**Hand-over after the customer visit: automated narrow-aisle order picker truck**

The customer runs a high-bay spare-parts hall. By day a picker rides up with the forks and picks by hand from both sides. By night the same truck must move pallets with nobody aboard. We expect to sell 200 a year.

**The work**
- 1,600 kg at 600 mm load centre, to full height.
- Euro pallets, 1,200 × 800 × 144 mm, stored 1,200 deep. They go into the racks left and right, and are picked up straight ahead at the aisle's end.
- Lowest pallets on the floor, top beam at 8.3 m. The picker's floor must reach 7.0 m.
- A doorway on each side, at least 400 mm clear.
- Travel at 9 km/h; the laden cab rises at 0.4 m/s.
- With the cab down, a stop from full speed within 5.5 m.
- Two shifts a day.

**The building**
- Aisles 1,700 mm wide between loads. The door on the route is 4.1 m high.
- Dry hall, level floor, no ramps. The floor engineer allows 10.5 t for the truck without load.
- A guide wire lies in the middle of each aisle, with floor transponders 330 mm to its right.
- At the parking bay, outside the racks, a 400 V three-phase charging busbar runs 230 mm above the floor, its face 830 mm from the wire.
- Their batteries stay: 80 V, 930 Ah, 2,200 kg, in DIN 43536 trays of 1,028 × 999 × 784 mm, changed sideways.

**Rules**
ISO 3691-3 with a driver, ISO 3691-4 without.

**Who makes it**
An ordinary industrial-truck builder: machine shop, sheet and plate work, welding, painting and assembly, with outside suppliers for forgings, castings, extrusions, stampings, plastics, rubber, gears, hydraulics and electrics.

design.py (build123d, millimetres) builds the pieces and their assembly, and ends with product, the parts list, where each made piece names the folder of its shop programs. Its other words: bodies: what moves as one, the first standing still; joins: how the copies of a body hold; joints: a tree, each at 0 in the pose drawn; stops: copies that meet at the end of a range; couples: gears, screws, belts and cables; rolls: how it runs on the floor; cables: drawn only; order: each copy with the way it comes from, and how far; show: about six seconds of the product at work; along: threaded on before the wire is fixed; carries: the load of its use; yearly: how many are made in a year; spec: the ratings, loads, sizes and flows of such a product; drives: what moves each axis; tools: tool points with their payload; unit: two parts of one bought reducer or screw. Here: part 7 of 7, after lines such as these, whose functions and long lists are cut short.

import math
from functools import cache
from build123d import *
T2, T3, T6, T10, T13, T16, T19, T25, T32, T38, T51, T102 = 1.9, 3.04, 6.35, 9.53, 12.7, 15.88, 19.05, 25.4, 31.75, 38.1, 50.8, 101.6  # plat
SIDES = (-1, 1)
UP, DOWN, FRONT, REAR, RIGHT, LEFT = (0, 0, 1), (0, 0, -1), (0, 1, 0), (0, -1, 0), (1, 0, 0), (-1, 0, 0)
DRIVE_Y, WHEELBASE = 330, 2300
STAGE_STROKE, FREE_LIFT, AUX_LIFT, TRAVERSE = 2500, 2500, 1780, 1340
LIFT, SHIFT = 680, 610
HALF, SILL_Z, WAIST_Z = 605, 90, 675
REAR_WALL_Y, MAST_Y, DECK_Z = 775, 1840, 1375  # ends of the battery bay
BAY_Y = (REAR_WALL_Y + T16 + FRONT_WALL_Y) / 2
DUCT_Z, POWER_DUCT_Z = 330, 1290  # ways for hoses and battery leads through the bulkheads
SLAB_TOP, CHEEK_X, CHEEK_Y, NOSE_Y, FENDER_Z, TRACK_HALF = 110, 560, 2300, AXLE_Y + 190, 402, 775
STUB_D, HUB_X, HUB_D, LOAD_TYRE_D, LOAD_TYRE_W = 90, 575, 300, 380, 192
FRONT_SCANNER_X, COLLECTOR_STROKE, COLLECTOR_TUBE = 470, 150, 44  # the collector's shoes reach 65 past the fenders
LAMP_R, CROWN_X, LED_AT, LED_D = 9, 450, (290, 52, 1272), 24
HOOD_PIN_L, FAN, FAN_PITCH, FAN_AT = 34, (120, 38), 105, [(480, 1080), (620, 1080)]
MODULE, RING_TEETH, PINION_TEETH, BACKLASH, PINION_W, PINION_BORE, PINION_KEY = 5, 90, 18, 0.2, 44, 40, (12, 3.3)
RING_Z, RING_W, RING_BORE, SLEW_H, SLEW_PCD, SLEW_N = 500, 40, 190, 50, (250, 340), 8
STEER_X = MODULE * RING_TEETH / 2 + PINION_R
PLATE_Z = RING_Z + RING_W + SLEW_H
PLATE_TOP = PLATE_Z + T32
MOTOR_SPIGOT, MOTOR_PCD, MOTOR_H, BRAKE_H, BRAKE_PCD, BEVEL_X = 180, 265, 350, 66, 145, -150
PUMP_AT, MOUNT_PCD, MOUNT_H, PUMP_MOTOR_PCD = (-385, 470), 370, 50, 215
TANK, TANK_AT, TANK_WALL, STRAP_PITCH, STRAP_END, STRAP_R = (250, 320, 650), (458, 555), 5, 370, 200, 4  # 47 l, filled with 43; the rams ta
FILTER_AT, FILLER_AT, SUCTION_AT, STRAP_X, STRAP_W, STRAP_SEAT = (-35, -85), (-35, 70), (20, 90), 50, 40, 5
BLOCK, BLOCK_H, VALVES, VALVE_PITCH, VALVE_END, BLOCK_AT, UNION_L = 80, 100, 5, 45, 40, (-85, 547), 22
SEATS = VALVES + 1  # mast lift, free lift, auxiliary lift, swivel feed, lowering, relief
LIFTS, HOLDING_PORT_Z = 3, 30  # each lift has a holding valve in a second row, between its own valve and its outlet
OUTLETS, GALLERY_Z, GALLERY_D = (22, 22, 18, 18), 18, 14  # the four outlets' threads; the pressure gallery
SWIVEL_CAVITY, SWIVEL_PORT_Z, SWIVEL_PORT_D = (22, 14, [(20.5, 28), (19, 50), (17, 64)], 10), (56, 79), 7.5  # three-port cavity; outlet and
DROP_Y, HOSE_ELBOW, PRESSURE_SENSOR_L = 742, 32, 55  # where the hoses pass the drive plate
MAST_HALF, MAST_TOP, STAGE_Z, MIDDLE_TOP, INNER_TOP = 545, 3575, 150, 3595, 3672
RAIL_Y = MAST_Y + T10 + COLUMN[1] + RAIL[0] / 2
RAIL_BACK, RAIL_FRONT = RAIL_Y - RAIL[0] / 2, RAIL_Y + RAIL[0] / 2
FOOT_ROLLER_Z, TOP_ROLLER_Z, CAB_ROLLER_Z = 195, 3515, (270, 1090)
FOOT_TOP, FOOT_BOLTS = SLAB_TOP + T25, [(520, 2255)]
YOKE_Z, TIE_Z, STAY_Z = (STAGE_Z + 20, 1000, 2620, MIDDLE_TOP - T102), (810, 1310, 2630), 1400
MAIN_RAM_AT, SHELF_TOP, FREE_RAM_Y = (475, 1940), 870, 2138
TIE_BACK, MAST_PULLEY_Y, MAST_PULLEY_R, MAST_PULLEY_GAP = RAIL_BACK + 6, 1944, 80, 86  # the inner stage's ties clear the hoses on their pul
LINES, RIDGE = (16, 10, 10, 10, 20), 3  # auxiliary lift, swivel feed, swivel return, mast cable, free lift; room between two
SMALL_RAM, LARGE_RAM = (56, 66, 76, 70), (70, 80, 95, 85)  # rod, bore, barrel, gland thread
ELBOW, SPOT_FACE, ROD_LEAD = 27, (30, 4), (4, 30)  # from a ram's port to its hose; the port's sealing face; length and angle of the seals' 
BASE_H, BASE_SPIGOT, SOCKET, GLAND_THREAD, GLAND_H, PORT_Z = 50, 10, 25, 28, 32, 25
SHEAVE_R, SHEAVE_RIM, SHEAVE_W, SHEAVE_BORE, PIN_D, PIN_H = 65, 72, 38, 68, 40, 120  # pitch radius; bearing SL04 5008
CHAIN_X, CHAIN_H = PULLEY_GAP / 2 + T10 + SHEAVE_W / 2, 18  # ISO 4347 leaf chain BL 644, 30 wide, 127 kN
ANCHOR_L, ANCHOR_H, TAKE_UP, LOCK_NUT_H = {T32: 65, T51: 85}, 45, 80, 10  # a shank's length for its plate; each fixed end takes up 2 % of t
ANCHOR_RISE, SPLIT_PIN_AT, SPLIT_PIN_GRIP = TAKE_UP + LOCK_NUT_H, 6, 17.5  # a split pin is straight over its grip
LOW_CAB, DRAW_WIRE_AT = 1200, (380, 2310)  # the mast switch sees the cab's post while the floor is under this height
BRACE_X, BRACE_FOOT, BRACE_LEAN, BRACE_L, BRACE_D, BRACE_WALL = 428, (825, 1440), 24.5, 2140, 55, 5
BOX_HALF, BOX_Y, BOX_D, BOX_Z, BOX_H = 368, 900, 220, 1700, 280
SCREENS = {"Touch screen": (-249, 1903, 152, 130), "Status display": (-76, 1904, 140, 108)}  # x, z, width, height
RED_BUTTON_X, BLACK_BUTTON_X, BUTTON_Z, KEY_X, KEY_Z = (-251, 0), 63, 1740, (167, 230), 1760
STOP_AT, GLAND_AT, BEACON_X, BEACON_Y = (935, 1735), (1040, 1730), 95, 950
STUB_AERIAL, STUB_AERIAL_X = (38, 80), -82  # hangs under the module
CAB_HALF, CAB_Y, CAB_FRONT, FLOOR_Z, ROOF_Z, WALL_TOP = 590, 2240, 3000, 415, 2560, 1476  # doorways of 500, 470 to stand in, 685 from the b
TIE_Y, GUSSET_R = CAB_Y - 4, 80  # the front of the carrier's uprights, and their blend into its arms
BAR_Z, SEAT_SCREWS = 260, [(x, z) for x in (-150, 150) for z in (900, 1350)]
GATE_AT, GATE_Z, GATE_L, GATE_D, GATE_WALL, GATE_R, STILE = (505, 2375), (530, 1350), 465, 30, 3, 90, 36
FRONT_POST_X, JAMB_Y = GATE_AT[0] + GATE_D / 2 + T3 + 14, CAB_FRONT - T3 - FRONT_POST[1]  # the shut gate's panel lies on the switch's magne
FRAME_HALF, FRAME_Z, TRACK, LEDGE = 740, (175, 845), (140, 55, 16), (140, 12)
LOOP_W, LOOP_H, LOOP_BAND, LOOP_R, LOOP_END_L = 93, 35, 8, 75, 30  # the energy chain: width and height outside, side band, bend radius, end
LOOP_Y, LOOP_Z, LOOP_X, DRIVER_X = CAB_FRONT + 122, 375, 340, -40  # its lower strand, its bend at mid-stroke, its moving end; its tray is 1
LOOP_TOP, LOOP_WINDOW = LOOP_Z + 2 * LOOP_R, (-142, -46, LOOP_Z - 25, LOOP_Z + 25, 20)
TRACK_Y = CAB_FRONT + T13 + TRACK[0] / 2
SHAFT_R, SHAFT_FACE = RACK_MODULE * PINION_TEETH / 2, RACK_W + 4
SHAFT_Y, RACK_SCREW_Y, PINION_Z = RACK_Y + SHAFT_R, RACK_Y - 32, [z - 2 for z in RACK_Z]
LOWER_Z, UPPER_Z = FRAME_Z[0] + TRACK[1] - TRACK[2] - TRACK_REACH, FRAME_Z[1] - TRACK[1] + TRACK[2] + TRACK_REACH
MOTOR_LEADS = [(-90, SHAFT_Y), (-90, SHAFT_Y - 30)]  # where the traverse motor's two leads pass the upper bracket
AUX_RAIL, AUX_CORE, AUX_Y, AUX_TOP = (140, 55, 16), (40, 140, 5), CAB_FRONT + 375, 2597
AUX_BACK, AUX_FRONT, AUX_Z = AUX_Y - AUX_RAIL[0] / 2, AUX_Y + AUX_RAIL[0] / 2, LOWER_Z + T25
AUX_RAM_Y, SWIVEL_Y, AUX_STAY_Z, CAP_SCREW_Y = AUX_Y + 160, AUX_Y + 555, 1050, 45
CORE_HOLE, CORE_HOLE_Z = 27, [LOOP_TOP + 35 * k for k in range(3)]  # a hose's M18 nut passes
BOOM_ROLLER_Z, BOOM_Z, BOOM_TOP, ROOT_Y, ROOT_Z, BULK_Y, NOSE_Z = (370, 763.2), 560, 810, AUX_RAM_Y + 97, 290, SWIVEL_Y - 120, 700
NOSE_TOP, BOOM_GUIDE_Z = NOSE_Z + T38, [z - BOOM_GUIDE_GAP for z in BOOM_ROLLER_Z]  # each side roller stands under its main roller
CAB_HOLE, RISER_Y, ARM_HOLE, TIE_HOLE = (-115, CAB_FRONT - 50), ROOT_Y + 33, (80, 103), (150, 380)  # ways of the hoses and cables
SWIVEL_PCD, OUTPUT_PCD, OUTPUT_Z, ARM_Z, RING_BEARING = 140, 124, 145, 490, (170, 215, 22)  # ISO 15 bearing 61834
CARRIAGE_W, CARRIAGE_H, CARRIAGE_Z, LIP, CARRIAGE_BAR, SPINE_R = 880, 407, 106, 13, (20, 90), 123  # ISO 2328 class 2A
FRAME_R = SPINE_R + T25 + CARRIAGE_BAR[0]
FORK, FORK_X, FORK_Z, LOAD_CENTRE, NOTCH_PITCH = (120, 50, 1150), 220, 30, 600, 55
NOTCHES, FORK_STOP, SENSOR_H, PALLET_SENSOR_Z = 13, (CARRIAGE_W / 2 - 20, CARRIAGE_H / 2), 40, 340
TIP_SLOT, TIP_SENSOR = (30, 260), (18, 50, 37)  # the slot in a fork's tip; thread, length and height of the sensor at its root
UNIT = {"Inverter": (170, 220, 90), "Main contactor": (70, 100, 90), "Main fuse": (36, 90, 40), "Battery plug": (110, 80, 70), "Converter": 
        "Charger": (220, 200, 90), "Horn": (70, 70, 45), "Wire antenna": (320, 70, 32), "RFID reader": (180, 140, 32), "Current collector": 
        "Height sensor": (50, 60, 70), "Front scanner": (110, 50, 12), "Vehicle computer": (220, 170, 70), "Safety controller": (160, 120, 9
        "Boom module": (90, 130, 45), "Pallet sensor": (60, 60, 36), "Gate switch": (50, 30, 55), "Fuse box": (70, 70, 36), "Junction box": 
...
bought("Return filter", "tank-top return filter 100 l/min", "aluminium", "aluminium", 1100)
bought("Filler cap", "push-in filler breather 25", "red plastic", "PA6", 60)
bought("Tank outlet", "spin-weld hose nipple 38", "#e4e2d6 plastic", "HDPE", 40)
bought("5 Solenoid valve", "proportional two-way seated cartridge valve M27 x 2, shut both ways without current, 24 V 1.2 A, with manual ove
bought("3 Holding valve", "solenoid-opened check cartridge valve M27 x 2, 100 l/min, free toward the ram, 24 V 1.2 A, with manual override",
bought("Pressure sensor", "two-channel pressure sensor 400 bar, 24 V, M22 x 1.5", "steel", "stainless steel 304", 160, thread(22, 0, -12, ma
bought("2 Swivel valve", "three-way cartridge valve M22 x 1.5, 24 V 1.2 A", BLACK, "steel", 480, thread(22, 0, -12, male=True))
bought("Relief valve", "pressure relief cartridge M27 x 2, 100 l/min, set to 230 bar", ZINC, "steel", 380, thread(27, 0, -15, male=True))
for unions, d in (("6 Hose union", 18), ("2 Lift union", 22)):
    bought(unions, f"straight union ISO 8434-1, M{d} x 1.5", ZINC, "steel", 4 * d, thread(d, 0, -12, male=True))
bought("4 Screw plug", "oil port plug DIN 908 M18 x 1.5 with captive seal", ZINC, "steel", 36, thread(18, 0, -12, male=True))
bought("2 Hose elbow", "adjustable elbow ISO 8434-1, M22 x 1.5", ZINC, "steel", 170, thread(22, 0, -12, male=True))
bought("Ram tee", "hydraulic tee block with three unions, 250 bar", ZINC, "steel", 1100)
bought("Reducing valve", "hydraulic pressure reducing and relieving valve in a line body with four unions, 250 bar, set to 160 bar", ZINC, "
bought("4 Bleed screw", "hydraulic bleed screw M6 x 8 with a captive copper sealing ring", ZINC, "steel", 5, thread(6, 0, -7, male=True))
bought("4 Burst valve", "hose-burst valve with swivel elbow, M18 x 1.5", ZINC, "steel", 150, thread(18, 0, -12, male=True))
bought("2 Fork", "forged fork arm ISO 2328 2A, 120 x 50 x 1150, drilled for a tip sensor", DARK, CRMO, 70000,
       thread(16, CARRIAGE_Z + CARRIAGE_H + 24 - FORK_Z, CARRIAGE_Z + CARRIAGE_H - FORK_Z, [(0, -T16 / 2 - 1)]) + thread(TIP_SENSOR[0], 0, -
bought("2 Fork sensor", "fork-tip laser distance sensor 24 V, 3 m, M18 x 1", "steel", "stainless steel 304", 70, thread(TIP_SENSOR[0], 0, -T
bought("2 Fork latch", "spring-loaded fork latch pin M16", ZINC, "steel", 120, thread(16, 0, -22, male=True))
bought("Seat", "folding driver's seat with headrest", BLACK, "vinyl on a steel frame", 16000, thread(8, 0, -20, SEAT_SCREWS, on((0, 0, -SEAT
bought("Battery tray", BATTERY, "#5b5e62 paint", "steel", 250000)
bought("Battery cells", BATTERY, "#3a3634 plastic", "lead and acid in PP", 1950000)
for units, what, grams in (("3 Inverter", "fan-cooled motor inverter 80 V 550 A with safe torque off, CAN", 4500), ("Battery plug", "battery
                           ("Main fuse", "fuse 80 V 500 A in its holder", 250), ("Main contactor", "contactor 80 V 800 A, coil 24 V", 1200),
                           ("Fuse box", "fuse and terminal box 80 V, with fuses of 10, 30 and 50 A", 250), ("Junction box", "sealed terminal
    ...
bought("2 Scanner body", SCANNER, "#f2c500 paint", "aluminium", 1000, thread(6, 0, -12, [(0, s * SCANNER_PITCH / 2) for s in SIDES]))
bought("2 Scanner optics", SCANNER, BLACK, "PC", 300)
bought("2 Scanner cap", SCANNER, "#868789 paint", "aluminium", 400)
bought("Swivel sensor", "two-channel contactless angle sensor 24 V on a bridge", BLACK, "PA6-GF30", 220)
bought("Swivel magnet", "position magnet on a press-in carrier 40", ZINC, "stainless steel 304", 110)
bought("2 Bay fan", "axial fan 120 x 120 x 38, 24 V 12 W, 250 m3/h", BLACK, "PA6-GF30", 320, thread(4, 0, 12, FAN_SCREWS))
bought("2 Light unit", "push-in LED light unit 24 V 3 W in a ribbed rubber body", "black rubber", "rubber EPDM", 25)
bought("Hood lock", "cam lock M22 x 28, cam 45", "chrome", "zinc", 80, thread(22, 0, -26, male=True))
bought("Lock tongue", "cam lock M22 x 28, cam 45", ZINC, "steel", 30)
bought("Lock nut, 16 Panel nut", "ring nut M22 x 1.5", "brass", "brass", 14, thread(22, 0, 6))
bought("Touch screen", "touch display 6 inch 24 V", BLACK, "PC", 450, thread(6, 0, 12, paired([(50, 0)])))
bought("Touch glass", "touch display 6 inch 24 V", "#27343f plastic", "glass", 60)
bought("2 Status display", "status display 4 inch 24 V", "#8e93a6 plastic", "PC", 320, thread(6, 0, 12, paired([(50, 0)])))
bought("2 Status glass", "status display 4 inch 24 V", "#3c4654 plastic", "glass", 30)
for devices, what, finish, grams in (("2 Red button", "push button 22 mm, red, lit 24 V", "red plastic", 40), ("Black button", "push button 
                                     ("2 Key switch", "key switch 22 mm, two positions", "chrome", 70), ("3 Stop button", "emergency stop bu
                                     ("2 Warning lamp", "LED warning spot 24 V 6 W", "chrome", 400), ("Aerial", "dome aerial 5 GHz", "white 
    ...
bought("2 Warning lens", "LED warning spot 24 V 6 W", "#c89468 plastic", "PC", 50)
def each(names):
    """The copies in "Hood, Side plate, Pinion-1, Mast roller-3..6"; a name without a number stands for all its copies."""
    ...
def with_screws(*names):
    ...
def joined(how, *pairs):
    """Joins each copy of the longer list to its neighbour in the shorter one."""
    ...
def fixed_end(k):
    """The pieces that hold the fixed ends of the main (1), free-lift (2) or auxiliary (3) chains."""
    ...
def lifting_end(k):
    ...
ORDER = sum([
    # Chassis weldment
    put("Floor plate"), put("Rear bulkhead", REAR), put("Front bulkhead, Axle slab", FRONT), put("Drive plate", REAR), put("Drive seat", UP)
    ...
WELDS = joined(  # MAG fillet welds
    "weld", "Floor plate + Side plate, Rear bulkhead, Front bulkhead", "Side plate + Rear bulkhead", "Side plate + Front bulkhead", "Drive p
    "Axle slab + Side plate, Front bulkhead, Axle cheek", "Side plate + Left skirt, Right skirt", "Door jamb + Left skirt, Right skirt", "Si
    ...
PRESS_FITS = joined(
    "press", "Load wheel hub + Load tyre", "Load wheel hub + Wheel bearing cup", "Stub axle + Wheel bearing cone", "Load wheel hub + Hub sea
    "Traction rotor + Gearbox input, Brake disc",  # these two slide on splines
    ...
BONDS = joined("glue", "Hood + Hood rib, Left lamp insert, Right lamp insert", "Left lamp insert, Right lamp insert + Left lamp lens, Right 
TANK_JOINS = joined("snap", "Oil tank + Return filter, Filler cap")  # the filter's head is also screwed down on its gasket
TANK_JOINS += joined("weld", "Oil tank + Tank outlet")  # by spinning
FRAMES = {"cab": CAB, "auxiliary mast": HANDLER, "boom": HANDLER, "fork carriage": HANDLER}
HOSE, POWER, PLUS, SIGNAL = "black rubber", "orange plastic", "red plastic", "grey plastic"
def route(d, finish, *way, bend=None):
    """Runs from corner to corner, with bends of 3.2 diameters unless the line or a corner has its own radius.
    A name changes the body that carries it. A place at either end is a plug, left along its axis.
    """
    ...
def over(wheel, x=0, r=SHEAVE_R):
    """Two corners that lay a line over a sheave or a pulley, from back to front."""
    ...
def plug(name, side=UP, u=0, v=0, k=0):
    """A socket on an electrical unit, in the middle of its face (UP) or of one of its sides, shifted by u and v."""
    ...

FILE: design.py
def header(number, board=0):
    return BOARDS[board] * Pos(*HEADERS[number - 1], STANDOFF + BOARD_T)


def port(place, *lengths):
    return [tuple((place * Pos(0, 0, z)).position) for z in lengths]


def hose(d, *way):
    """A compact high-flex hose, laid no tighter than its least bend radius."""
    return route(d, HOSE, *way, bend=HOSE_BEND[d])


def from_valve(k, z=DUCT_Z):
    """From an outlet of the main valve block down through the drive plate, and under the battery."""
    start, = port(MAIN_BLOCK * block_ports(SEATS)[k], UNION_L)
    return [start, (start[0], DROP_Y, start[2]), (start[0], DROP_Y, z), (start[0], 900, z)]


def over_the_stages(k, z):
    """From under the battery over the middle stage's pulley, and down the back of the inner stage."""
    x = MAST_LINE_X[k]
    return [(x, 1700, z), (x, MAST_PULLEY_Y - MAST_PULLEY_R, z), "middle stage", *over(PULLEYS[0], x, MAST_PULLEY_R), "inner stage", (x, MAST_PULLEY_Y + MAST_PULLEY_R, TIE_Z[0])]


def up_the_mast(k, z=DUCT_Z):
    """On round a loop at the inner stage's foot, and over the free lift's pulley to the underside of the cab."""
    x, wide, low = LINE_X[k], MAST_LINE_X[k] if k else -86, BAR_Z - 45
    return [*over_the_stages(k, z), (wide, BIGHT_Y, BIGHT_Z + 100), (wide, BIGHT_Y, BIGHT_Z), (x, FREE_RAM_Y - SHEAVE_R, BIGHT_Z), "free lift rod", *over(PULLEYS[1], x),
            "cab", (x, FREE_RAM_Y + SHEAVE_R, low), (x, 2380, low), (x, 2520, LOOP_Z if k < 3 else MAST_CABLE_Z)]


def round_the_loop(y):
    """The energy chain's bend."""
    return [*((LOOP_X + SHIFT / 2 + LOOP_R, y, z, LOOP_R) for z in (LOOP_Z, LOOP_TOP)), "auxiliary mast"]


def across_the_front(k):
    """From under the cab, or down through its floor, out through the traverse frame and along the energy chain to the auxiliary mast."""
    x, y = LOOP_IN_X - LANES[k], LOOP_Y + LANES[k]
    start = [(LINE_X[k], 2620, LOOP_Z), (x, CAB_FRONT - 150, LOOP_Z)] if k < 3 else [(x, CAB_HOLE[1] + 5, z) for z in (490, LOOP_Z)]
    return [*start, (x, y, LOOP_Z), *round_the_loop(y), (LOOP_OUT_X + LANES[k], y, LOOP_TOP)]


def on_turret(*points):
    return [tuple((HANDLER.inverse() * TURRET * Pos(*p)).position) for p in points]


def into_the_boom(k):
    """Through the auxiliary mast's core, and over its pulley."""
    x, core, z, beside, behind = LINE_X[k], CORE_HOLE_Z[k - 1], ROOT_Z + 125, LOOP_OUT_X + LANES[k], AUX_BACK - HOSE_BEND[10]
    return [*across_the_front(k), (beside, behind, core), (0, behind, core), (0, AUX_RAM_Y - SHEAVE_R, core), (2 * x - 22, AUX_RAM_Y - SHEAVE_R, core + 60), (x, AUX_RAM_Y - SHEAVE_R, 800),
            "auxiliary rod", *over(PULLEYS[2], x), "boom", (x, AUX_RAM_Y + SHEAVE_R, z), (x, RISER_Y, z)]


def under_the_mast(x, z):
    """Back along the axle slab, and up into the front bulkhead's window."""
    return [(x, 2330, SLAB_TOP + 4), (x, MAST_Y + 20, SLAB_TOP + 4), (x, MAST_Y + 20, z), (x, 1700, z)]


def to_safety_module(k, *way):
    """Up through the drive plate's slot to one of the chassis module's inputs."""
    x, y, z = plug("Safety module", REAR, 10 * k - 35).position
    return [*way, (way[-1][0], y, way[-1][2]), (x, y, way[-1][2]), (x, y, z)]


def to_board(number, x, *way):
    """From under the drive plate up to the chassis board."""
    at = header(number).position
    return [*way, (x, 700, way[-1][2]), (x, 700, 700), (at.X, 700, at.Z), tuple(at)]


HOSE_BEND = {10: 32, 16: 58, 20: 80, 24: 88}  # bores of 5, 10, 12 and 16
MAST_LINE_X, BIGHT_Y, BIGHT_Z = grooves(LINES), 1977, 560
LINE_X, MAST_CABLE_Z = grooves(LINES[:4]), LOOP_Z - 35
LANES = [grooves((10, 10, 16, 10, 10, 6), 2)[k] for k in (2, 1, 0, 3, 4, 5)]  # auxiliary lift, swivel feed, swivel return, handler cable, traverse motor, its safety lead
LOOP_IN_X, LOOP_OUT_X = -93, MOTOR_LEADS[0][0] - LANES[4]
INLET, RETURN = (MAIN_BLOCK * at for at in block_ports(SEATS)[-2:])
CONE = on((0, HOSE_ELBOW, HOSE_ELBOW), FRONT)
PUMP_PORT_Z, FILTER_Z, ELBOW_Y = PUMP.position.Z + T10 - 123, PLATE_TOP + TANK[2] + 24, [at.position.Y - ELBOW for at in RAM_PORTS]
FILTER_X, FILTER_Y = TANK_AT[0] + FILTER_AT[0], TANK_AT[1] + FILTER_AT[1]
COILS = [(BLOCK_AT[0] + VALVE_END + VALVE_PITCH * k, BLOCK_AT[1], PLATE_TOP + BLOCK_H + 72) for k in range(VALVES)]
PHASES = (-1, 0, 1)

CHAINS = [route(CHAIN_H, "blackened steel", fixed, *port(FRAMES.get(fixed, Pos()).inverse() * FIXED_ENDS[2 * stage + k], ANCHOR_RISE + ANCHOR_H), carrier, *over(SHEAVES[2 * stage + k]),
                lifted, *port(FRAMES.get(lifted, Pos()).inverse() * LIFTING_ENDS[2 * stage + k], ANCHOR_H))  # leaf chain, drawn round
          for stage, (fixed, carrier, lifted) in enumerate((("chassis", "middle stage", "inner stage"), ("inner stage", "free lift rod", "cab"), ("auxiliary mast", "auxiliary rod", "boom")))
          for k in (0, 1)]
ENERGY_CHAIN = [route(LOOP_BAND, BLACK, "cab", (0, y, LOOP_Z), *round_the_loop(y), (DRIVER_X + LOOP_END_L / 2, y, LOOP_TOP))  # its two side bands, drawn round
                for y in (LOOP_Y + s * (LOOP_W - LOOP_BAND) / 2 for s in SIDES)]
DRAW_WIRE = [route(1.5, "steel", *port(plug("Height encoder"), 0), "cab", (*DRAW_WIRE_AT, FLOOR_Z - 24))]
HOSES = [
    route(48, HOSE, *port(SUCTION, 60, PLATE_TOP - DUCT_Z), (-200, SUCTION.position.Y, DUCT_Z), (*PUMP_AT, DUCT_Z), (*PUMP_AT, PUMP_PORT_Z - 55)),
    hose(24, (PUMP_AT[0], PUMP_AT[1] + 66, PUMP_PORT_Z), (PUMP_AT[0], 640, PUMP_PORT_Z), (-330, 700, 400), (BLOCK_AT[0] - HOSE_ELBOW, DROP_Y, 400),
         *port(INLET * CONE, DROP_Y - BLOCK_AT[1] - HOSE_ELBOW, 0)),
    hose(24, RETURN * CONE, (255, FILTER_Y, 1100), (255, FILTER_Y, FILTER_Z), (FILTER_X - 70, FILTER_Y, FILTER_Z)),
    hose(24, *from_valve(0), plug("Ram tee", REAR)),  # one valve feeds both main rams, so that their pressures are equal
    *(hose(20, plug("Ram tee", way), (x, 1300, 135), (x, 1700, DUCT_Z), (x, ELBOW_Y[0], DUCT_Z), (x, ELBOW_Y[0], SHELF_TOP + PORT_Z - UNION_L))
      for way, (x, _) in zip((LEFT, RIGHT), paired([MAIN_RAM_AT]))),
    hose(LINES[4], *from_valve(1, DUCT_Z - 22), *over_the_stages(4, DUCT_Z - 22), (MAST_LINE_X[4], MAST_PULLEY_Y + MAST_PULLEY_R, 480),
         (0, ELBOW_Y[3], 340), (0, ELBOW_Y[3], STAGE_Z + T51 + PORT_Z + UNION_L)),
    hose(LINES[0], *from_valve(2), *up_the_mast(0), *across_the_front(0), (LOOP_OUT_X + LANES[0], SHAFT_Y + 15, LOOP_TOP), (-105, SHAFT_Y + 15, AUX_Z + 10), (-105, AUX_Y + 25, AUX_Z + 10),
         (-105, ELBOW_Y[2], AUX_Z + PORT_Z), (-UNION_L, ELBOW_Y[2], AUX_Z + PORT_Z)),
    hose(LINES[1], *from_valve(3), plug("Reducing valve", REAR, -11)),  # the swivel's feed and return both pass the reducing valve, which drains into the return
    hose(LINES[2], on((FILTER_X, FILTER_Y - 70, FILTER_Z), REAR), (190, FILTER_Y - 120, FILTER_Z), (190, 672, FILTER_Z), (190, 672, 700), (112, 700, 700), (112, 700, DUCT_Z), (112, 900, DUCT_Z),
         plug("Reducing valve", REAR, 11)),
    *(hose(LINES[k], plug("Reducing valve", FRONT, 11 * s), *up_the_mast(k), *into_the_boom(k), (LINE_X[k], RISER_Y, z), (113 * s, RISER_Y, z), (113 * s, BOOM_BLOCK.position.Y, z, 28),
           *port(BOOM_BLOCK * block_ports(2)[k + 1], UNION_L)) for k, s, z in ((1, -1, BOOM_Z + T10 + GALLERY_Z), (2, 1, BOOM_Z + T10 + SWIVEL_PORT_Z[1]))),
    *(route(10, ZINC, "boom", *port(BOOM_BLOCK * at, UNION_L, SWIVEL_Y - 100 - BOOM_BLOCK.position.Y - BLOCK / 2)) for at in block_ports(2)[:2]),
]
POWER_LEADS = [
    route(20, PLUS, (257, 937, 1232), (257, 937, PLUG_WAY[0][1]), *port(plug("Battery plug", u=12), 0)),
    route(20, HOSE, (-350, 1675, 1232), (-350, 1675, PLUG_WAY[0][1]), (225, 1675, PLUG_WAY[0][1]), *port(plug("Battery plug", u=-20), 0)),
    route(20, PLUS, *port(plug("Battery plug", DOWN, 20), 0, 80), plug("Main fuse", FRONT)),
    route(20, PLUS, *port(plug("Main fuse", REAR), 0, 52)),
    route(20, PLUS, *port(plug("Main contactor", LEFT), 0, 110), *port(plug("Inverter", REAR, 55, k=2), 0)),
    route(20, HOSE, *port(plug("Battery plug", DOWN, -20), 0, 70), *port(plug("Inverter", RIGHT, v=60, k=2), 75, 0)),
    *(route(20, finish, *port(plug("Inverter", LEFT, v=v, k=k), 0, 55)) for k in (1, 2) for finish, v in ((PLUS, -60), (HOSE, 60))),
    *(route(14, POWER, (PUMP_AT[0] + 35 * k, 614, 1036), (PUMP_AT[0] + 35 * k, 614, 1228), *port(plug("Inverter", u=35 * k, v=98), 0)) for k in PHASES),
    *(route(12, POWER, plug("Inverter", u=35 * k, v=-98, k=1), on((35 * k, DRIVE_Y + 140, PLATE_TOP + MOTOR_H - 108), FRONT)) for k in PHASES),
    route(12, POWER, plug("Inverter", u=35, v=-98, k=2), (STEER_X, DRIVE_Y, 1032), (STEER_X, DRIVE_Y, PLATE_TOP + 340)),
    route(10, PLUS, plug("Main fuse", LEFT, v=-35), plug("Fuse box", RIGHT, v=20)),
    route(6, PLUS, plug("Fuse box", LEFT), (-150, 738, 930), *port(plug("Converter", FRONT, 30), 0)),
    route(8, PLUS, plug("Fuse box", LEFT, v=26), (-100, 720, 915), plug("Charger", RIGHT, v=85)),
    route(6, HOSE, *port(plug("Fuse box", FRONT, -15), 0, 57)),
    route(6, HOSE, *port(plug("Converter", FRONT), 0, 127)),
    route(8, HOSE, *port(plug("Charger", FRONT), 0, 92)),
    route(4, "green plastic", (-420, COOLER_Y - 12, 731), (-420, COOLER_Y - 3, EARTH_AT[1]), (EARTH_AT[0] + 18, COOLER_Y - 3, EARTH_AT[1])),
    route(ANTISTATIC_D, "steel", *((0, BAY_Y - y, z) for y, z in ((18, SILL_Z - 3), (50, SILL_Z - 3), (150, ANTISTATIC_D / 2), (ANTISTATIC_L, ANTISTATIC_D / 2))), bend=60),
    route(10, POWER, plug("Current collector", DOWN) * Pos(0, 0, COLLECTOR_STROKE + 30), (-140, 900, 230), (-140, 850, 305), (-140, 700, 305), (-140, 700, 660), (-330, 700, 660), (-330, 700, 731)),
    route(10, POWER, plug("Fuse box", REAR, 5), (65, 747, 760), (22, 700, 700), (22, 700, DUCT_Z + 16), (22, 800, DUCT_Z + 16), *up_the_mast(3, DUCT_Z + 16),
          (CAB_HOLE[0], CAB_HOLE[1] - 9, MAST_CABLE_Z), (CAB_HOLE[0], CAB_HOLE[1] - 9, 540), plug("Junction box", LEFT, v=12)),
    route(8, SIGNAL, "cab", plug("Junction box", RIGHT), (-200, CAB_HOLE[1] - 10, 1100), header(1, 1)),
    route(10, POWER, "cab", header(2, 1), (-70, CAB_HOLE[1], 800), (-70, CAB_HOLE[1], 620),
          *into_the_boom(3), (LINE_X[3], RISER_Y, 480), (LINE_X[3], RISER_Y - 13, 560), (LINE_X[3], RISER_Y - 13, 700), plug("Boom module", u=-30, v=45)),
    route(10, POWER, "cab", *port(CAB.inverse() * plug("Junction box", REAR), 0), *port(CAB.inverse() * plug("Traverse contactor", FRONT), 0)),
    route(10, POWER, "cab", plug("Traverse contactor", LEFT), *across_the_front(4), (*MOTOR_LEADS[0], LOOP_TOP), (*MOTOR_LEADS[0], 1170), (-50, SHAFT_Y, 1170)),
]
CHASSIS_LEADS = [
    route(8, PLUS, plug("Converter", u=45, v=64), (-68, 670, 836), header(1)),
    route(6, SIGNAL, header(4), plug("Fuse box")),
    route(6, SIGNAL, header(2), (-20, 724, 960), plug("Inverter", REAR, -65, k=2)),
    *(route(6, SIGNAL, *port(plug("Inverter", LEFT, k=k), 0, 55)) for k in (1, 2)),
    route(14, HOSE, header(3), (-47, 650, 1000), (-47, 650, POWER_DUCT_Z), (50 - BRACE_X, 650, POWER_DUCT_Z), (50 - BRACE_X, 850, POWER_DUCT_Z), (-BRACE_X, BRACE_FOOT[0] + 110, POWER_DUCT_Z),
          (-BRACE_X, BRACE_FOOT[0] + 110, 1470), (-470, 1000, 1580), on((-BOX_HALF - 14, *GLAND_AT), LEFT)),
    route(6, SIGNAL, on((0, DRIVE_Y + 29, PLATE_TOP + MOTOR_H + BRAKE_H + 25), FRONT), plug("Inverter", u=75, v=-60, k=1)),
    route(6, SIGNAL, on((0, DRIVE_Y + 82.5, PLATE_TOP + MOTOR_H + 40), FRONT), (4, 690, 860), header(8)),
    route(5, SIGNAL, plug("Main contactor"), (60, 660, 800), header(8)),
    route(6, SIGNAL, header(8), (-60, 670, 900), plug("Brake timer", u=40)),
    route(5, SIGNAL, plug("Safety module", u=-35), (100, 635, 900), plug("Brake timer", u=40, v=22)),
    *(route(5, SIGNAL, *port(flipped(WHEEL_BRAKES[1] * Pos(*WHEEL_BRAKE_LEADS[0], CHEEK_X - HUB_X), s), 0, -T51 - 25), (s * 484, 2390, SLAB_TOP + 4), (s * 200, 2390, SLAB_TOP + 4),
            *under_the_mast(s * 90, DUCT_Z - 35), (x, 850, DUCT_Z - 35), (x, 700, DUCT_Z - 35), (x, 700, 700), plug("Brake timer", u=30 + 10 * s, v=-22)) for s, x in zip(SIDES, (-88, 76))),
    route(5, SIGNAL, plug("Horn"), header(10)),
    *(route(5, SIGNAL, on((s * LED_AT[0], LED_AT[1] + 10, LED_AT[2]), FRONT), (s * LED_AT[0], 200, LED_AT[2]), (3 * s - 15, 400, LED_AT[2]), (3 * s - 15, 660, LED_AT[2]), (3 * s - 15, 660, 900), header(10)) for s in SIDES),
    route(5, SIGNAL, *port(FANS[0] * on((FAN[0] / 2, 0, 20), RIGHT), 0, FAN_AT[1][0] - FAN_AT[0][0] - FAN[0])),
    route(5, SIGNAL, FANS[1] * on((30, -FAN[0] / 2, 20), REAR), (-520, 650, 960), (-120, 650, 960), (-20, 650, 800), header(10)),
    *(route(4, SIGNAL, Pos(x, y, z), (x - 20, y + 80, z + 20), header(7)) for x, y, z in COILS),
    *(route(4, SIGNAL, Pos(x, y + VALVE_PITCH, z), plug("Safety module", u=12 * k - 5, v=-5)) for k, (x, y, z) in enumerate(COILS[:LIFTS])),
    route(5, SIGNAL, MAIN_BLOCK * block_plug(SEATS) * Pos(0, 0, PRESSURE_SENSOR_L), plug("Safety module", u=35, v=-20)),
    route(8, PLUS, plug("Converter", u=45, v=-64), (-135, 640, 860), (230, 640, 860), plug("Safety module", u=20, v=20)),
    route(8, PLUS, plug("Safety module", u=-25, v=-20), (-40, 665, 740), header(6) * Pos(0, 0, HEADER_H)),
    route(6, SIGNAL, plug("Safety module", u=-25, v=20), header(5)),
    route(6, SIGNAL, plug("Safety module", LEFT), (180, 690, 820), (180, 690, 990), plug("Inverter", RIGHT, v=-80, k=2)),
    *(route(5, SIGNAL, *to_safety_module(2 * k, plug("Chain switch", REAR, k=k), (s * 374, MAST_Y + 25, z), (s * 102, MAST_Y + 25, z), (s * 102, 1700, z), (140, 900, z)))
      for k, (s, z) in enumerate(zip(SIDES, (DUCT_Z + 35, DUCT_Z + 19)))),
    *(route(6, SIGNAL, *to_safety_module(2 * k + 1, plug("Front scanner", DOWN, v=-50, k=k), *under_the_mast(s * 68, z), (140, 900, z)))
      for k, (s, z) in enumerate(zip(SIDES, (DUCT_Z + 27, DUCT_Z + 11)))),
    *(route(6, SIGNAL, *to_safety_module(k, *port(flipped(SCANNER_WAY, s), 33, -60), (s * 540, 400, SCANNER_WAY.position.Z))) for k, s in enumerate(SIDES, 4)),
    route(6, SIGNAL, *to_safety_module(6, plug("Height encoder", LEFT, v=20), *under_the_mast(79, DUCT_Z + 3), (140, 900, DUCT_Z + 3))),
    route(5, SIGNAL, *to_safety_module(7, plug("Mast switch", REAR), (MAST_HALF - 45, RAIL_FRONT + 10, FOOT_TOP + 10),
                                       (57, RAIL_FRONT + 10, SLAB_TOP + 12), *under_the_mast(57, DUCT_Z - 5)[1:], (140, 900, DUCT_Z - 5))),
    route(5, SIGNAL, *to_board(9, -76, plug("Height sensor", REAR), *under_the_mast(-79, DUCT_Z - 35))),
    route(5, SIGNAL, *to_board(9, 128, plug("Current collector", DOWN, v=13) * Pos(0, 0, COLLECTOR_STROKE + 30), (128, 850, DUCT_Z - 35))),
    route(6, SIGNAL, *to_board(9, 64, *port(plug("Wire antenna", DOWN), 0, 150), (64, 820, DUCT_Z - 25))),
    route(6, SIGNAL, plug("Wire antenna", DOWN, v=-10), (0, 1180, 175), plug("Wire antenna", DOWN, k=1)),
    route(6, SIGNAL, *port(plug("Wire antenna", DOWN, 10), 0, 45), *port(plug("RFID reader", DOWN), 45, 0)),
]
MODULE_LEADS = [
    route(6, SIGNAL, on((40 - BOX_HALF, *GLAND_AT), RIGHT), (-200, BOX_BACK - 45, 1720), (20, BOX_BACK - 45, 1720), plug("Safety controller", REAR, -40)),
    route(6, SIGNAL, *port(plug("Vehicle computer", RIGHT, v=30), 0, 70)),
    route(6, SIGNAL, *port(plug("Radio", LEFT, v=30), 0, 75)),
    route(6, SIGNAL, on((BOX_HALF - 40, *GLAND_AT), LEFT), (100, BOX_BACK - 45, GLAND_AT[1]), plug("Safety controller", REAR, 40)),
    route(4, SIGNAL, on((0, BEACON_Y, BOX_Z + BOX_H - 40), DOWN), (200, 1000, 1885), plug("Radio", v=40)),
    route(4, SIGNAL, on((STUB_AERIAL_X, BEACON_Y, BOX_Z + 40), UP), (STUB_AERIAL_X, BEACON_Y, 1840), (200, 1000, 1840), plug("Radio", v=-5)),
    *(route(5, SIGNAL, on((x, BOX_Y, z), FRONT), plug("Vehicle computer", u=u, v=73)) for (x, z, _, _), u in zip(SCREENS.values(), (-49, 90))),
    *(route(4, SIGNAL, at, plug("Safety controller", u=14 * k - 56, v=40 if at.position.Z > KEY_Z else -40)) for k, at in enumerate((
        on((40 - BOX_HALF, *STOP_AT), RIGHT), *(on((x, BOX_Y + 40, BUTTON_Z), FRONT) for x in (*RED_BUTTON_X, BLACK_BUTTON_X)),
        *(on((s * BEACON_X, BEACON_Y, BOX_Z + BOX_H - 40), DOWN) for s in SIDES), *(on((x, BOX_Y + 40, KEY_Z), FRONT) for x in KEY_X), on((BOX_HALF - 40, *STOP_AT), LEFT)))),
]

CAB_LEADS = [
    route(4, SIGNAL, "cab", CAB * DESK * on((0, 0, 0), DOWN), header(3, 1)),
    *(route(4, SIGNAL, "cab", CAB * DESK * on((DESK_X[name], -4, -40), DOWN), header(4, 1)) for name in ("Steering knob", "Drive lever")),
    route(6, SIGNAL, "cab", header(5, 1), (-60, CAB_FRONT - 35, 1000), plug("Safety module", LEFT, v=22, k=1)),
    *(route(4, SIGNAL, "cab", CAB * DESK * on((DESK_X[name], 4, -40), DOWN), (110 + u, CAB_FRONT - 30, 1320), plug("Safety module", FRONT, u, k=1))
      for name, u in (("Steering knob", -10), ("Stop button", 0), ("Drive lever", 10))),
    *(route(4, SIGNAL, "cab", plug("Gate switch", RIGHT, k=k), (s * FRONT_POST_X, JAMB_Y - 9, 990), (s * 495, JAMB_Y - 9, 990), (s * 440, CAB_FRONT - 8, 900), (110 + s * 30, CAB_FRONT - 8, 900),
            plug("Safety module", FRONT, s * 30, k=1)) for k, s in enumerate(SIDES)),
    route(5, SIGNAL, "cab", plug("Foot switch", FRONT, 40), (80, CAB_FRONT - 10, 480), plug("Safety module", REAR, -30, k=1)),
    route(5, SIGNAL, "cab", plug("Safety module", u=-30, k=1), plug("Traverse contactor")),
    route(6, SIGNAL, "cab", plug("Safety module", LEFT, v=-22, k=1), (20, CAB_FRONT - 10, 580), *across_the_front(5), (LOOP_OUT_X + LANES[5], MOTOR_LEADS[1][1], LOOP_TOP),
          (*MOTOR_LEADS[1], 650), (*MOTOR_LEADS[1], 1110), (-49, MOTOR_LEADS[1][1], 1110)),
    *(route(5, SIGNAL, "cab", plug("Chain switch", REAR, k=k), (s * TIE_HOLE[0], TIE_Y - 40, TIE_HOLE[1]), (s * TIE_HOLE[0], 2300, TIE_HOLE[1]), (5 * s - CAB_HOLE[0], 2400, TIE_HOLE[1]),
            (5 * s - CAB_HOLE[0], CAB_HOLE[1], TIE_HOLE[1]), (5 * s - CAB_HOLE[0], CAB_HOLE[1], 500), plug("Safety module", REAR, 25 + 5 * s, k=1)) for k, s in enumerate(SIDES, 2)),
    *(route(4, SIGNAL, "boom", HANDLER * BOOM_BLOCK * Pos(VALVE_END + VALVE_PITCH * k, 0, BLOCK_H + 72), plug("Boom module", u=10 * k + 5, v=56)) for k in (0, 1)),
    route(4, SIGNAL, "boom", plug("Height sensor", DOWN, k=1), plug("Boom module", REAR, 35)),
    route(4, SIGNAL, "boom", HANDLER * on((0, SWIVEL_Y - 44, NOSE_TOP + 55), REAR), plug("Boom module", u=30, v=52)),
    route(5, SIGNAL, "boom", plug("Boom module", u=32, v=30), (0, SWIVEL_Y, NOSE_TOP + 25), "fork carriage", (0, SWIVEL_Y, OUTPUT_Z - 50),
          *((-ARM_HOLE[1], SWIVEL_Y + ARM_HOLE[0], z) for z in (OUTPUT_Z - 50, PALLET_SENSOR_Z)), *port(HANDLER.inverse() * plug("Pallet sensor", DOWN), SPINE_R + T25 - ARM_HOLE[1], 0)),
    *(route(4, SIGNAL, "boom", plug("Boom chain switch", DOWN, k=k) * Pos(0, 0, SWITCH_GLAND), (s * 45, RISER_Y - 13, 545), (s * 45, RISER_Y - 13, 700), plug("Boom module", u=-38, v=22 + 8 * k))
      for k, s in enumerate(SIDES)),
    *(route(5, SIGNAL, "fork carriage", at * TIP * on((0, 0, -TIP_SENSOR[1]), DOWN),
            *on_turret((s * FORK_X, SPINE_R + 15, FORK_Z + TIP_SENSOR[2]), (s * 175, SPINE_R + 15, 230), (s * 175, FRAME_R - 10, 322), (s * UNIT["Pallet sensor"][0] / 2, FRAME_R - 10, 322)))
      for at, s in zip(FORKS, SIDES)),
]


def joint(name, kind, base, body, at, axis, limits=None, **more):
    return {"name": name, "type": kind, "on": base, "moves": body, "at": list(at.position), "axis": list(axis), **({"range": list(limits)} if limits else {}), **more}


def oil_way(inlet, outlet):
    return {"of": "oil", "bar": 200, "in": list(inlet.position), "out": list(outlet.position)}


SHEAVE_ON = [body for body in ("middle stage", "free lift rod", "auxiliary rod") for _ in SIDES]

product = {
    "name": "Automated narrow-aisle order picker truck",
    "yearly": 200,
    "pieces": PIECES,
    "bodies": {
        "chassis": each("Floor plate"),
        **{f"load wheel {k}": each(f"Load wheel hub-{k}, Load tyre-{k}, Wheel bearing cup-{2 * k - 1}..{2 * k}, Hub seal-{k}, Hub cap-{k}, Wheel brake discs-{k}, Disc screw-{4 * k - 3}..{4 * k}")
           for k in (1, 2)},
        "collector head": each("Collector head"),
        "steering head": each("Gearbox case, Ring gear, Slewing inner ring, Gearbox screw"),
        "drive wheel": each("Wheel shaft, Drive wheel hub, Drive tyre, Wheel screw"),
        "bevel shaft": each("Bevel shaft"),
        "traction rotor": each("Traction rotor, Gearbox input, Brake disc"),
        "steering pinion": each("Steering output, Pinion-1, End washer-1, Pinion screw"),
        "middle stage": each("Middle rail, Stage yoke, Middle head, Head screw, Roller stub-3..6, Mast roller-3..6, Main rod, Ram piston-1..2, Ram piston guide-1..2, Piston screw-1..2, "
                             "Sheave cheek-1..6, Sheave pin, Pulley pin, Circlip-1..6, Sheave inner ring-1..2, Mast pulley, Side roller-3..6, Side roller screw-5..12"),
        "inner stage": each("Inner rail, Ram bed, Inner tie, Ram stay, Top tie, Inner head, Crown screw, Roller stub-7..8, Mast roller-7..8, Side roller-7..8, Side roller screw-13..16, "
                            f"{lifting_end(1)}, {fixed_end(2)}, Free lift rod guide, "
                            "Free lift base, Free lift barrel, Free lift collar, Free lift ring, Free lift gland, Free lift seal, Free lift wiper, Bleed screw-4, Burst valve-4, End washer-5, Free lift screw, Stop buffer-3..6"),
        "free lift rod": each("Free lift rod, Free lift piston, Free lift piston guide, Piston screw-4, Crosshead-1, Crosshead screw-1, "
                              "Sheave cheek-7..8, Crosshead pin-1, Circlip-7..8, Sheave inner ring-3..4, Hose pulley-1, Chain keeper-1"),
        "cab": each("Carrier plate, Carrier tie, Carrier pan, Anchor bar, Cab floor, Floor mat, Cab post, Roof beam, Roof bar, Roof slat, Back wall, Seat, Seat screw, Front post, Console, Console screw, "
                    "Desk apron, Apron screw, Guard frame, Mast guard, Guard screw, Tube plug, Post plug, Post guard, Gate stop, Gate lug, Side roller-9..12, Side roller screw-17..24, Tie grommet, "
                    "Traverse plate, Traverse rail, Track strip, Rack ledge, Frame end, Frame front, Buffer ear, Stop buffer-1..2, Rack, Rack screw, Roller stub-9..12, Mast roller-9..12, "
                    f"{lifting_end(2)}, Loop tray, Tray screw, Loop end-1, Loop screw-1..2, Wire end, "
                    "Standoff-5..8, Interface board-2, Board screw-5..8, Status display-2, Status glass-2, Display screw-5..6, Stop button-3, "
                    f"Steering knob, Drive lever, Panel nut-13..15, {with_screws('Gate switch', 'Junction box', 'Traverse contactor', 'Safety module-2', 'Chain switch-3..4', 'Foot switch')}"),
        **{f"gate {k}": each(f"Gate stile-{k}, Gate hoop-{k}, Gate panel-{k}, Hinge screw-{2 * k - 1}..{2 * k}") for k in (1, 2)},
        "auxiliary mast": each("Auxiliary rail, Auxiliary core, Auxiliary foot, Auxiliary stay, Auxiliary cap, Cap screw, Lower bracket, Bracket stop, Bracket screw, Upper bracket, Bracket gusset, "
                               "Roller lug, Traverse stub, Traverse roller, Carrying roller, Shaft outer ring, Floating outer ring, Traverse motor, Gearmotor screw-5..8, "
                               f"Motor cowl, Cowl end, Cowl screw, {fixed_end(3)}, Shaft seal, Bearing cap, Loop driver, Loop end-2, Loop screw-3..4, Ram rod guide-3, "
                               "Ram base-3, Auxiliary barrel, Ram collar-3, Ram ring-3, Ram gland-3, Ram seal-3, Ram wiper-3, Bleed screw-3, Burst valve-3, End washer-4, Ram screw-3, Mast grommet, Bracket grommet"),
        "pinion shaft": each("Pinion shaft, Motor key, Shaft inner ring, Floating inner ring, Traverse output"),
        "auxiliary rod": each("Auxiliary rod, Ram piston-3, Ram piston guide-3, Piston screw-3, Crosshead-2, Crosshead screw-2, "
                              "Sheave cheek-9..10, Crosshead pin-2, Circlip-9..10, Sheave inner ring-5..6, Hose pulley-2, Chain keeper-2"),
        "boom": each("Boom side, Boom root, Boom bulkhead, Boom floor, Boom anchor, Nose plate, Roller stub-13..16, Boom roller, Boom lid, Boom lid screw, Actuator body, Flange screw, "
                     f"Swivel sensor, Sensor screw, Swivel inner ring, Foot inner ring, {lifting_end(3)}, Boom valve block, Block screw-3..4, Swivel valve, Hose union-3..6, Screw plug-1, "
                     f"Boom side roller, Side roller screw-25..32, {with_screws('Boom module', 'Height sensor-2', 'Boom chain switch')}"),
        "fork carriage": each("Actuator shaft, Swivel magnet, Swivel outer ring, Foot outer ring, Bearing cup, Cup screw, Upper arm, Lower arm, Arm screw, Carriage spine, Carriage bar, Carriage frame, "
                              f"Fork, Fork sensor, Fork latch, Fork stop screw, Plate grommet, {with_screws('Pallet sensor')}"),
        **{f"sheave {k}": each(f"Chain sheave-{k}, Sheave outer ring-{k}") for k in range(1, len(SHEAVES) + 1)},
    },
    "joins": WELDS + PRESS_FITS + BONDS + TANK_JOINS + joined("rests", "Battery hatch + Battery lid"),
    "joints": [
        joint("steering", "hinge", "chassis", "steering head", DRIVE * Pos(0, 0, PLATE_Z - SLEW_H / 2), UP, (-90, 90)),
        joint("travel", "hinge", "steering head", "drive wheel", WHEEL, LEFT),
        joint("bevel shaft", "hinge", "steering head", "bevel shaft", DRIVE * Pos(BEVEL_X, 0, 400), UP),
        joint("traction rotor", "hinge", "steering head", "traction rotor", DRIVE * Pos(0, 0, RING_Z), UP),
        joint("steering pinion", "hinge", "chassis", "steering pinion", Pos(STEER_X, DRIVE_Y, PLATE_TOP), UP),
        *(joint(f"load wheel {k}", "hinge", "chassis", f"load wheel {k}", at, LEFT) for k, at in enumerate(HUBS, 1)),
        joint("collector", "slide", "chassis", "collector head", UNIT_AT["Current collector"][0], RIGHT, (0, COLLECTOR_STROKE)),
        joint("mast lift", "slide", "chassis", "middle stage", Pos(0, RAIL_Y, FOOT_ROLLER_Z), UP, (0, STAGE_STROKE)),
        joint("inner stage", "slide", "middle stage", "inner stage", Pos(0, RAIL_Y, FOOT_ROLLER_Z), UP, (0, STAGE_STROKE)),
        joint("free lift", "slide", "inner stage", "cab", CAB * Pos(0, RAIL_Y, CAB_ROLLER_Z[0]), UP, (-LIFT, FREE_LIFT - LIFT)),
        joint("free lift rod", "slide", "inner stage", "free lift rod", CROSSHEADS[0], UP, (-LIFT / 2, (FREE_LIFT - LIFT) / 2)),
        *(joint(f"gate {k}", "hinge", "cab", f"gate {k}", CAB * Pos(s * GATE_AT[0], GATE_AT[1], GATE_Z[0]), (0, 0, s), (0, 90), holds_by="hand")
          for k, s in enumerate(SIDES, 1)),  # the switch's permanent magnet holds the shut gate's panel with 60 N
        joint("traverse", "slide", "cab", "auxiliary mast", HANDLER * Pos(0, TRACK_Y, FRAME_Z[1]), RIGHT, (-TRAVERSE / 2 - SHIFT, TRAVERSE / 2 - SHIFT)),
        joint("pinion shaft", "hinge", "auxiliary mast", "pinion shaft", SHAFT * Pos(0, 0, UPPER_Z), UP),
        joint("auxiliary lift", "slide", "auxiliary mast", "boom", HANDLER * Pos(0, AUX_Y, BOOM_ROLLER_Z[1]), UP, (0, AUX_LIFT)),
        joint("auxiliary rod", "slide", "auxiliary mast", "auxiliary rod", CROSSHEADS[1], UP, (0, AUX_LIFT / 2)),
        joint("swivel", "hinge", "boom", "fork carriage", TURRET * Pos(0, 0, ARM_Z), DOWN, (0, 180)),
        *(joint(f"sheave {k}", "hinge", body, f"sheave {k}", at, RIGHT) for k, (at, body) in enumerate(zip(SHEAVES, SHEAVE_ON), 1)),
    ],
    "couples": [
        {"follows": "steering pinion", "drive": "steering", "ratio": -RING_TEETH / PINION_TEETH, "between": ["Pinion-1", "Ring gear-1"]},
        {"follows": "bevel shaft", "drive": "travel", "ratio": 5, "between": ["Bevel shaft-1", "Wheel shaft-1"], "unit": True},
        {"follows": "traction rotor", "drive": "bevel shaft", "ratio": -4, "between": ["Gearbox input-1", "Bevel shaft-1"], "unit": True},
        {"follows": "pinion shaft", "drive": "traverse", "ratio": -math.degrees(1 / SHAFT_R), "between": ["Pinion shaft-1", "Rack-2"]},
        # Each "cable" is a pair of leaf chains; the rods push, and the cab and the boom follow them at twice their speed
        {"follows": "inner stage", "drive": "mast lift", "ratio": 1, "cable": True},
        {"follows": "free lift rod", "drive": "free lift", "ratio": 0.5, "cable": True},
        {"follows": "auxiliary rod", "drive": "auxiliary lift", "ratio": 0.5, "cable": True},
    ],
    "stops": [
        *({"joint": "collector", "at": end, "between": ["Collector head-1", "Current collector-1"]} for end in (0, COLLECTOR_STROKE)),
        {"joint": "mast lift", "at": 0, "between": ["Ram piston-1", "Ram base-1"]},
        {"joint": "mast lift", "at": STAGE_STROKE, "between": ["Ram piston-1", "Ram gland-1"]},
        {"joint": "free lift", "at": -LIFT, "between": ["Carrier plate-1", "Stop buffer-3"]},
        {"joint": "free lift", "at": FREE_LIFT - LIFT, "between": ["Carrier plate-1", "Stop buffer-5"]},
        {"joint": "auxiliary lift", "at": 0, "between": ["Ram piston-3", "Ram base-3"]},
        {"joint": "auxiliary lift", "at": AUX_LIFT, "between": ["Boom roller-2", "Auxiliary cap-1"]},
        *({"joint": "traverse", "at": s * TRAVERSE / 2 - SHIFT, "between": ["Lower bracket-1", f"Stop buffer-{k}"]} for k, s in enumerate(SIDES, 1)),
        *({"joint": f"gate {k}", "at": angle, "between": [f"Gate hoop-{k}", stop]} for k in (1, 2) for angle, stop in ((0, f"Gate stop-{k}"), (90, "Seat-1"))),
    ],
    "drives": [  # the rams are rated at 200 bar, and the relief valve opens at 230; with full load the 25 kW pump lifts at 0.47 m/s
        # A hydraulic axis has no brake: its seated valves, two in series for each lift, hold it when the current is off
        # To lift, the axis's valve opens and the pump runs; its holding valve stays without current and is the load check, so that no ram can feed another.
        # To lower, both open, for one lift at a time: the oil drives the pump backward and charges the battery, or, with a light load, leaves by the lowering valve.
        # The gallery's pressure sensor weighs the load, and finds a leaking valve when the two of a pair are opened in turn.
        # The controller holds the truck to 9 km/h, from which the load wheels' brakes alone stop it in 5.0 m.
        # With the cab under 1.2 m the motor's and the load wheels' brakes close together: 14 kN, laden 1.3 m/s2 and 3.2 m from full speed; the truck would tip at 2.0 m/s2.
        # Higher up the motor's brake alone stops it, with 0.56 m/s2, and the wheel brakes close when it stands. The controller lowers the speed as the cab rises,
        # and then drives only with the forks to one side. With 1,600 kg at full height the truck would tip at 1.04 m/s2, and at 0.73 with the forks ahead.
        {"joint": "travel", "by": ["Traction stator-1", "Traction rotor-1"], "rated": 520, "peak": 1330, "speed": 717, "brake": True, "with": "steering"},
        {"joint": "steering", "by": ["Steering motor-1", "Steering output-1"], "rated": 1000, "peak": 2000, "speed": 45},
        {"joint": "mast lift", "by": ["Main barrel-1", "Main rod-1"], "rated": 98500, "peak": 113000, "speed": 300, "brake": True},
        {"joint": "free lift", "by": ["Free lift barrel-1", "Free lift rod-1"], "rated": 38400, "peak": 44200, "speed": 600, "brake": True},
        {"joint": "traverse", "by": ["Traverse motor-1", "Traverse output-1"], "rated": 6850, "peak": 8800, "speed": 200, "brake": True},
        {"joint": "auxiliary lift", "by": ["Auxiliary barrel-1", "Auxiliary rod-1"], "rated": 24600, "peak": 28300, "speed": 300, "brake": True},
        {"joint": "swivel", "by": ["Actuator body-1", "Actuator shaft-1"], "rated": 1900, "peak": 1900, "speed": 20, "brake": True},  # the reducing valve allows 160 bar
        {"joint": "collector", "by": ["Current collector-1", "Collector head-1"], "rated": 200, "peak": 400, "speed": 50, "brake": True},
    ],
    "tools": [{"on": "Fork-1", "at": list((TURRET * Pos(0, FRAME_R + T16 + FORK[1] + LOAD_CENTRE, FORK_Z + FORK[1])).position), "payload_kg": 1600}],
    "rolls": {"along": list(FRONT), "wheels": [["travel", "Drive tyre-1"], ["load wheel 1", "Load tyre-1"], ["load wheel 2", "Load tyre-2"]], "driven_by": "travel"},
    "carries": [{"on": each("Fork"), "newtons": 15700}],

    # 80 V, 500 A (470 A lifting while driving, 710 A for seconds), 120 mm2: battery > battery plug > main fuse > main contactor > the three inverters, whose minus bar leads back to the plug.
    # 80 V, ahead of the contactor: main fuse > fuse box > converter (10 A) and charger (50 A), so that the controls wake, and the battery charges, with the drives off.
    # 80 V, 30 A: fuse box > mast cable > junction box > traverse contactor > traverse cable > the traverse motor's own driver, which reads its encoder.
    # The two relays of safety module 2 feed that contactor's coil and, by the motor's safety lead, its spring brake; the same lead carries both torque-off channels and the bus.
    # 400 V, 16 A: collector > charger; the earth core ends on the earth screw. The frame carries no current; a trailing rope drains its static charge.
    # 24 V, 25 A: converter > chassis board J1 > a fuse for each socket. J2 feeds the inverters, J3 the automation module, J4 the mast cable and the cab board, whose J2 feeds the boom module.
    # 24 V safe rail, 16 A: converter > the two relays of safety module 1 > chassis board J6 > J7 (the five solenoid valves of the main block) and J8 (motor brake, contactor coil, brake timer).
    # The three holding valves hang on safe outputs of safety module 1, past the board. The brake timer feeds the wheel brakes; its lead from that module says "cab low" or "standing".
    # Without either it holds them open from its store for 6 s after the rail has dropped, and with either it lets them close at once.
    # Pump motor: inverter 1, three 50 mm2 leads, 400 A peak. Traction motor: inverter 2, three 35 mm2 leads, 250 A peak; its encoder: lead to inverter 2.
    # Steering motor and its encoder: inverter 3, one hybrid cable, 30 A peak. Each inverter feeds its own fan.
    # Horn, rear lamps and bay fans: outputs of chassis board J10. Mast height sensor, wire antennas, transponder reader and the collector's actuator: J9.
    # Swivel valves: outputs of the boom module; boom height and pallet sensors, and through the latter both fork sensors: its inputs. Knob and lever: cab board J4; display: J3.
    # The pallet lidar finds the pallet to pick. Laden, the fork sensors find the beam's edge as the forks rise past it, and the traverse runs only into a slot that they see empty.
    # Two-channel inputs of safety module 1: four scanners, main chains' switches, pressure sensor, height encoder, mast switch. Of the boom module: auxiliary chains' switches, swivel sensor.
    # Of safety module 2: the cab's stop button, gates, foot switch, both hand sensors, free-lift chains' switches.
    # Of the safety controller: the module's stop buttons, buttons and keys. The four talk by CANopen Safety, through J5 of each board.
    # Any stop button, a slack chain or a lost message opens the relays of both safety modules: both contactors drop, all motors lose their torque, the valves shut and the brakes close.
    # The cab counts as low only while the mast switch, the height encoder and the optical height sensor agree; if they differ the truck creeps, and brakes as if raised.
    # With a driver, nothing moves unless the foot switch is down, both hands are on the controls and, above 1.2 m, the gates are shut.
    # Screens: vehicle computer. Warning lamps: safety controller.
    "cables": CHAINS + ENERGY_CHAIN + DRAW_WIRE + HOSES + POWER_LEADS + CHASSIS_LEADS + MODULE_LEADS + CAB_LEADS,
    "order": ORDER,
    "show": [
        {"move": {"steering": 45}, "seconds": 0.5},
        {"move": {"steering": 0, "free lift": -LIFT}, "seconds": 0.6},
        {"move": {"travel": 180, "swivel": 180, "traverse": -TRAVERSE / 2 - SHIFT, "collector": COLLECTOR_STROKE}, "seconds": 1.2},
        {"move": {"travel": 400, "free lift": FREE_LIFT - LIFT}, "seconds": 1},
        {"move": {"travel": 540, "mast lift": 1300}, "seconds": 1},
        {"move": {"auxiliary lift": 900}, "seconds": 0.5},
        {"move": {"traverse": 0}, "seconds": 0.7},
        {"move": {"auxiliary lift": 1000}, "seconds": 0.3},
        {"move": {"traverse": -TRAVERSE / 2 - SHIFT}, "seconds": 0.7},
        {"move": {"auxiliary lift": 0}, "seconds": 0.5},
        {"move": {"travel": 400, "mast lift": 0}, "seconds": 0.8},
        {"move": {"travel": 180, "free lift": 0}, "seconds": 0.7},
        {"move": {"travel": 0, "swivel": 0, "traverse": 0, "collector": 0}, "seconds": 1},
    ],
    "spec": {
        "grams": 8300000,
        "volts": 80,
        "flows": [  # the main block's two galleries, and each ram from its port to the room round its rod
            oil_way(INLET * Pos(0, 0, -16), MAIN_BLOCK * block_plug(SEATS) * Pos(0, 0, -16)),
            oil_way(RETURN * Pos(0, 0, -16), RETURN * Pos(0, 0, 16 - VALVE_END - VALVE_PITCH)),
            *(oil_way(port * Pos(0, 0, -16), at * Pos(0, -(SMALL_RAM[0] + SMALL_RAM[1]) / 4, stroke)) for port, (at, stroke) in zip(RAM_PORTS, SMALL_RAMS)),
            oil_way(RAM_PORTS[3] * Pos(0, 0, -16), FREE_RAM * Pos(0, 0, LIFT / 4)),
        ],
    },
}
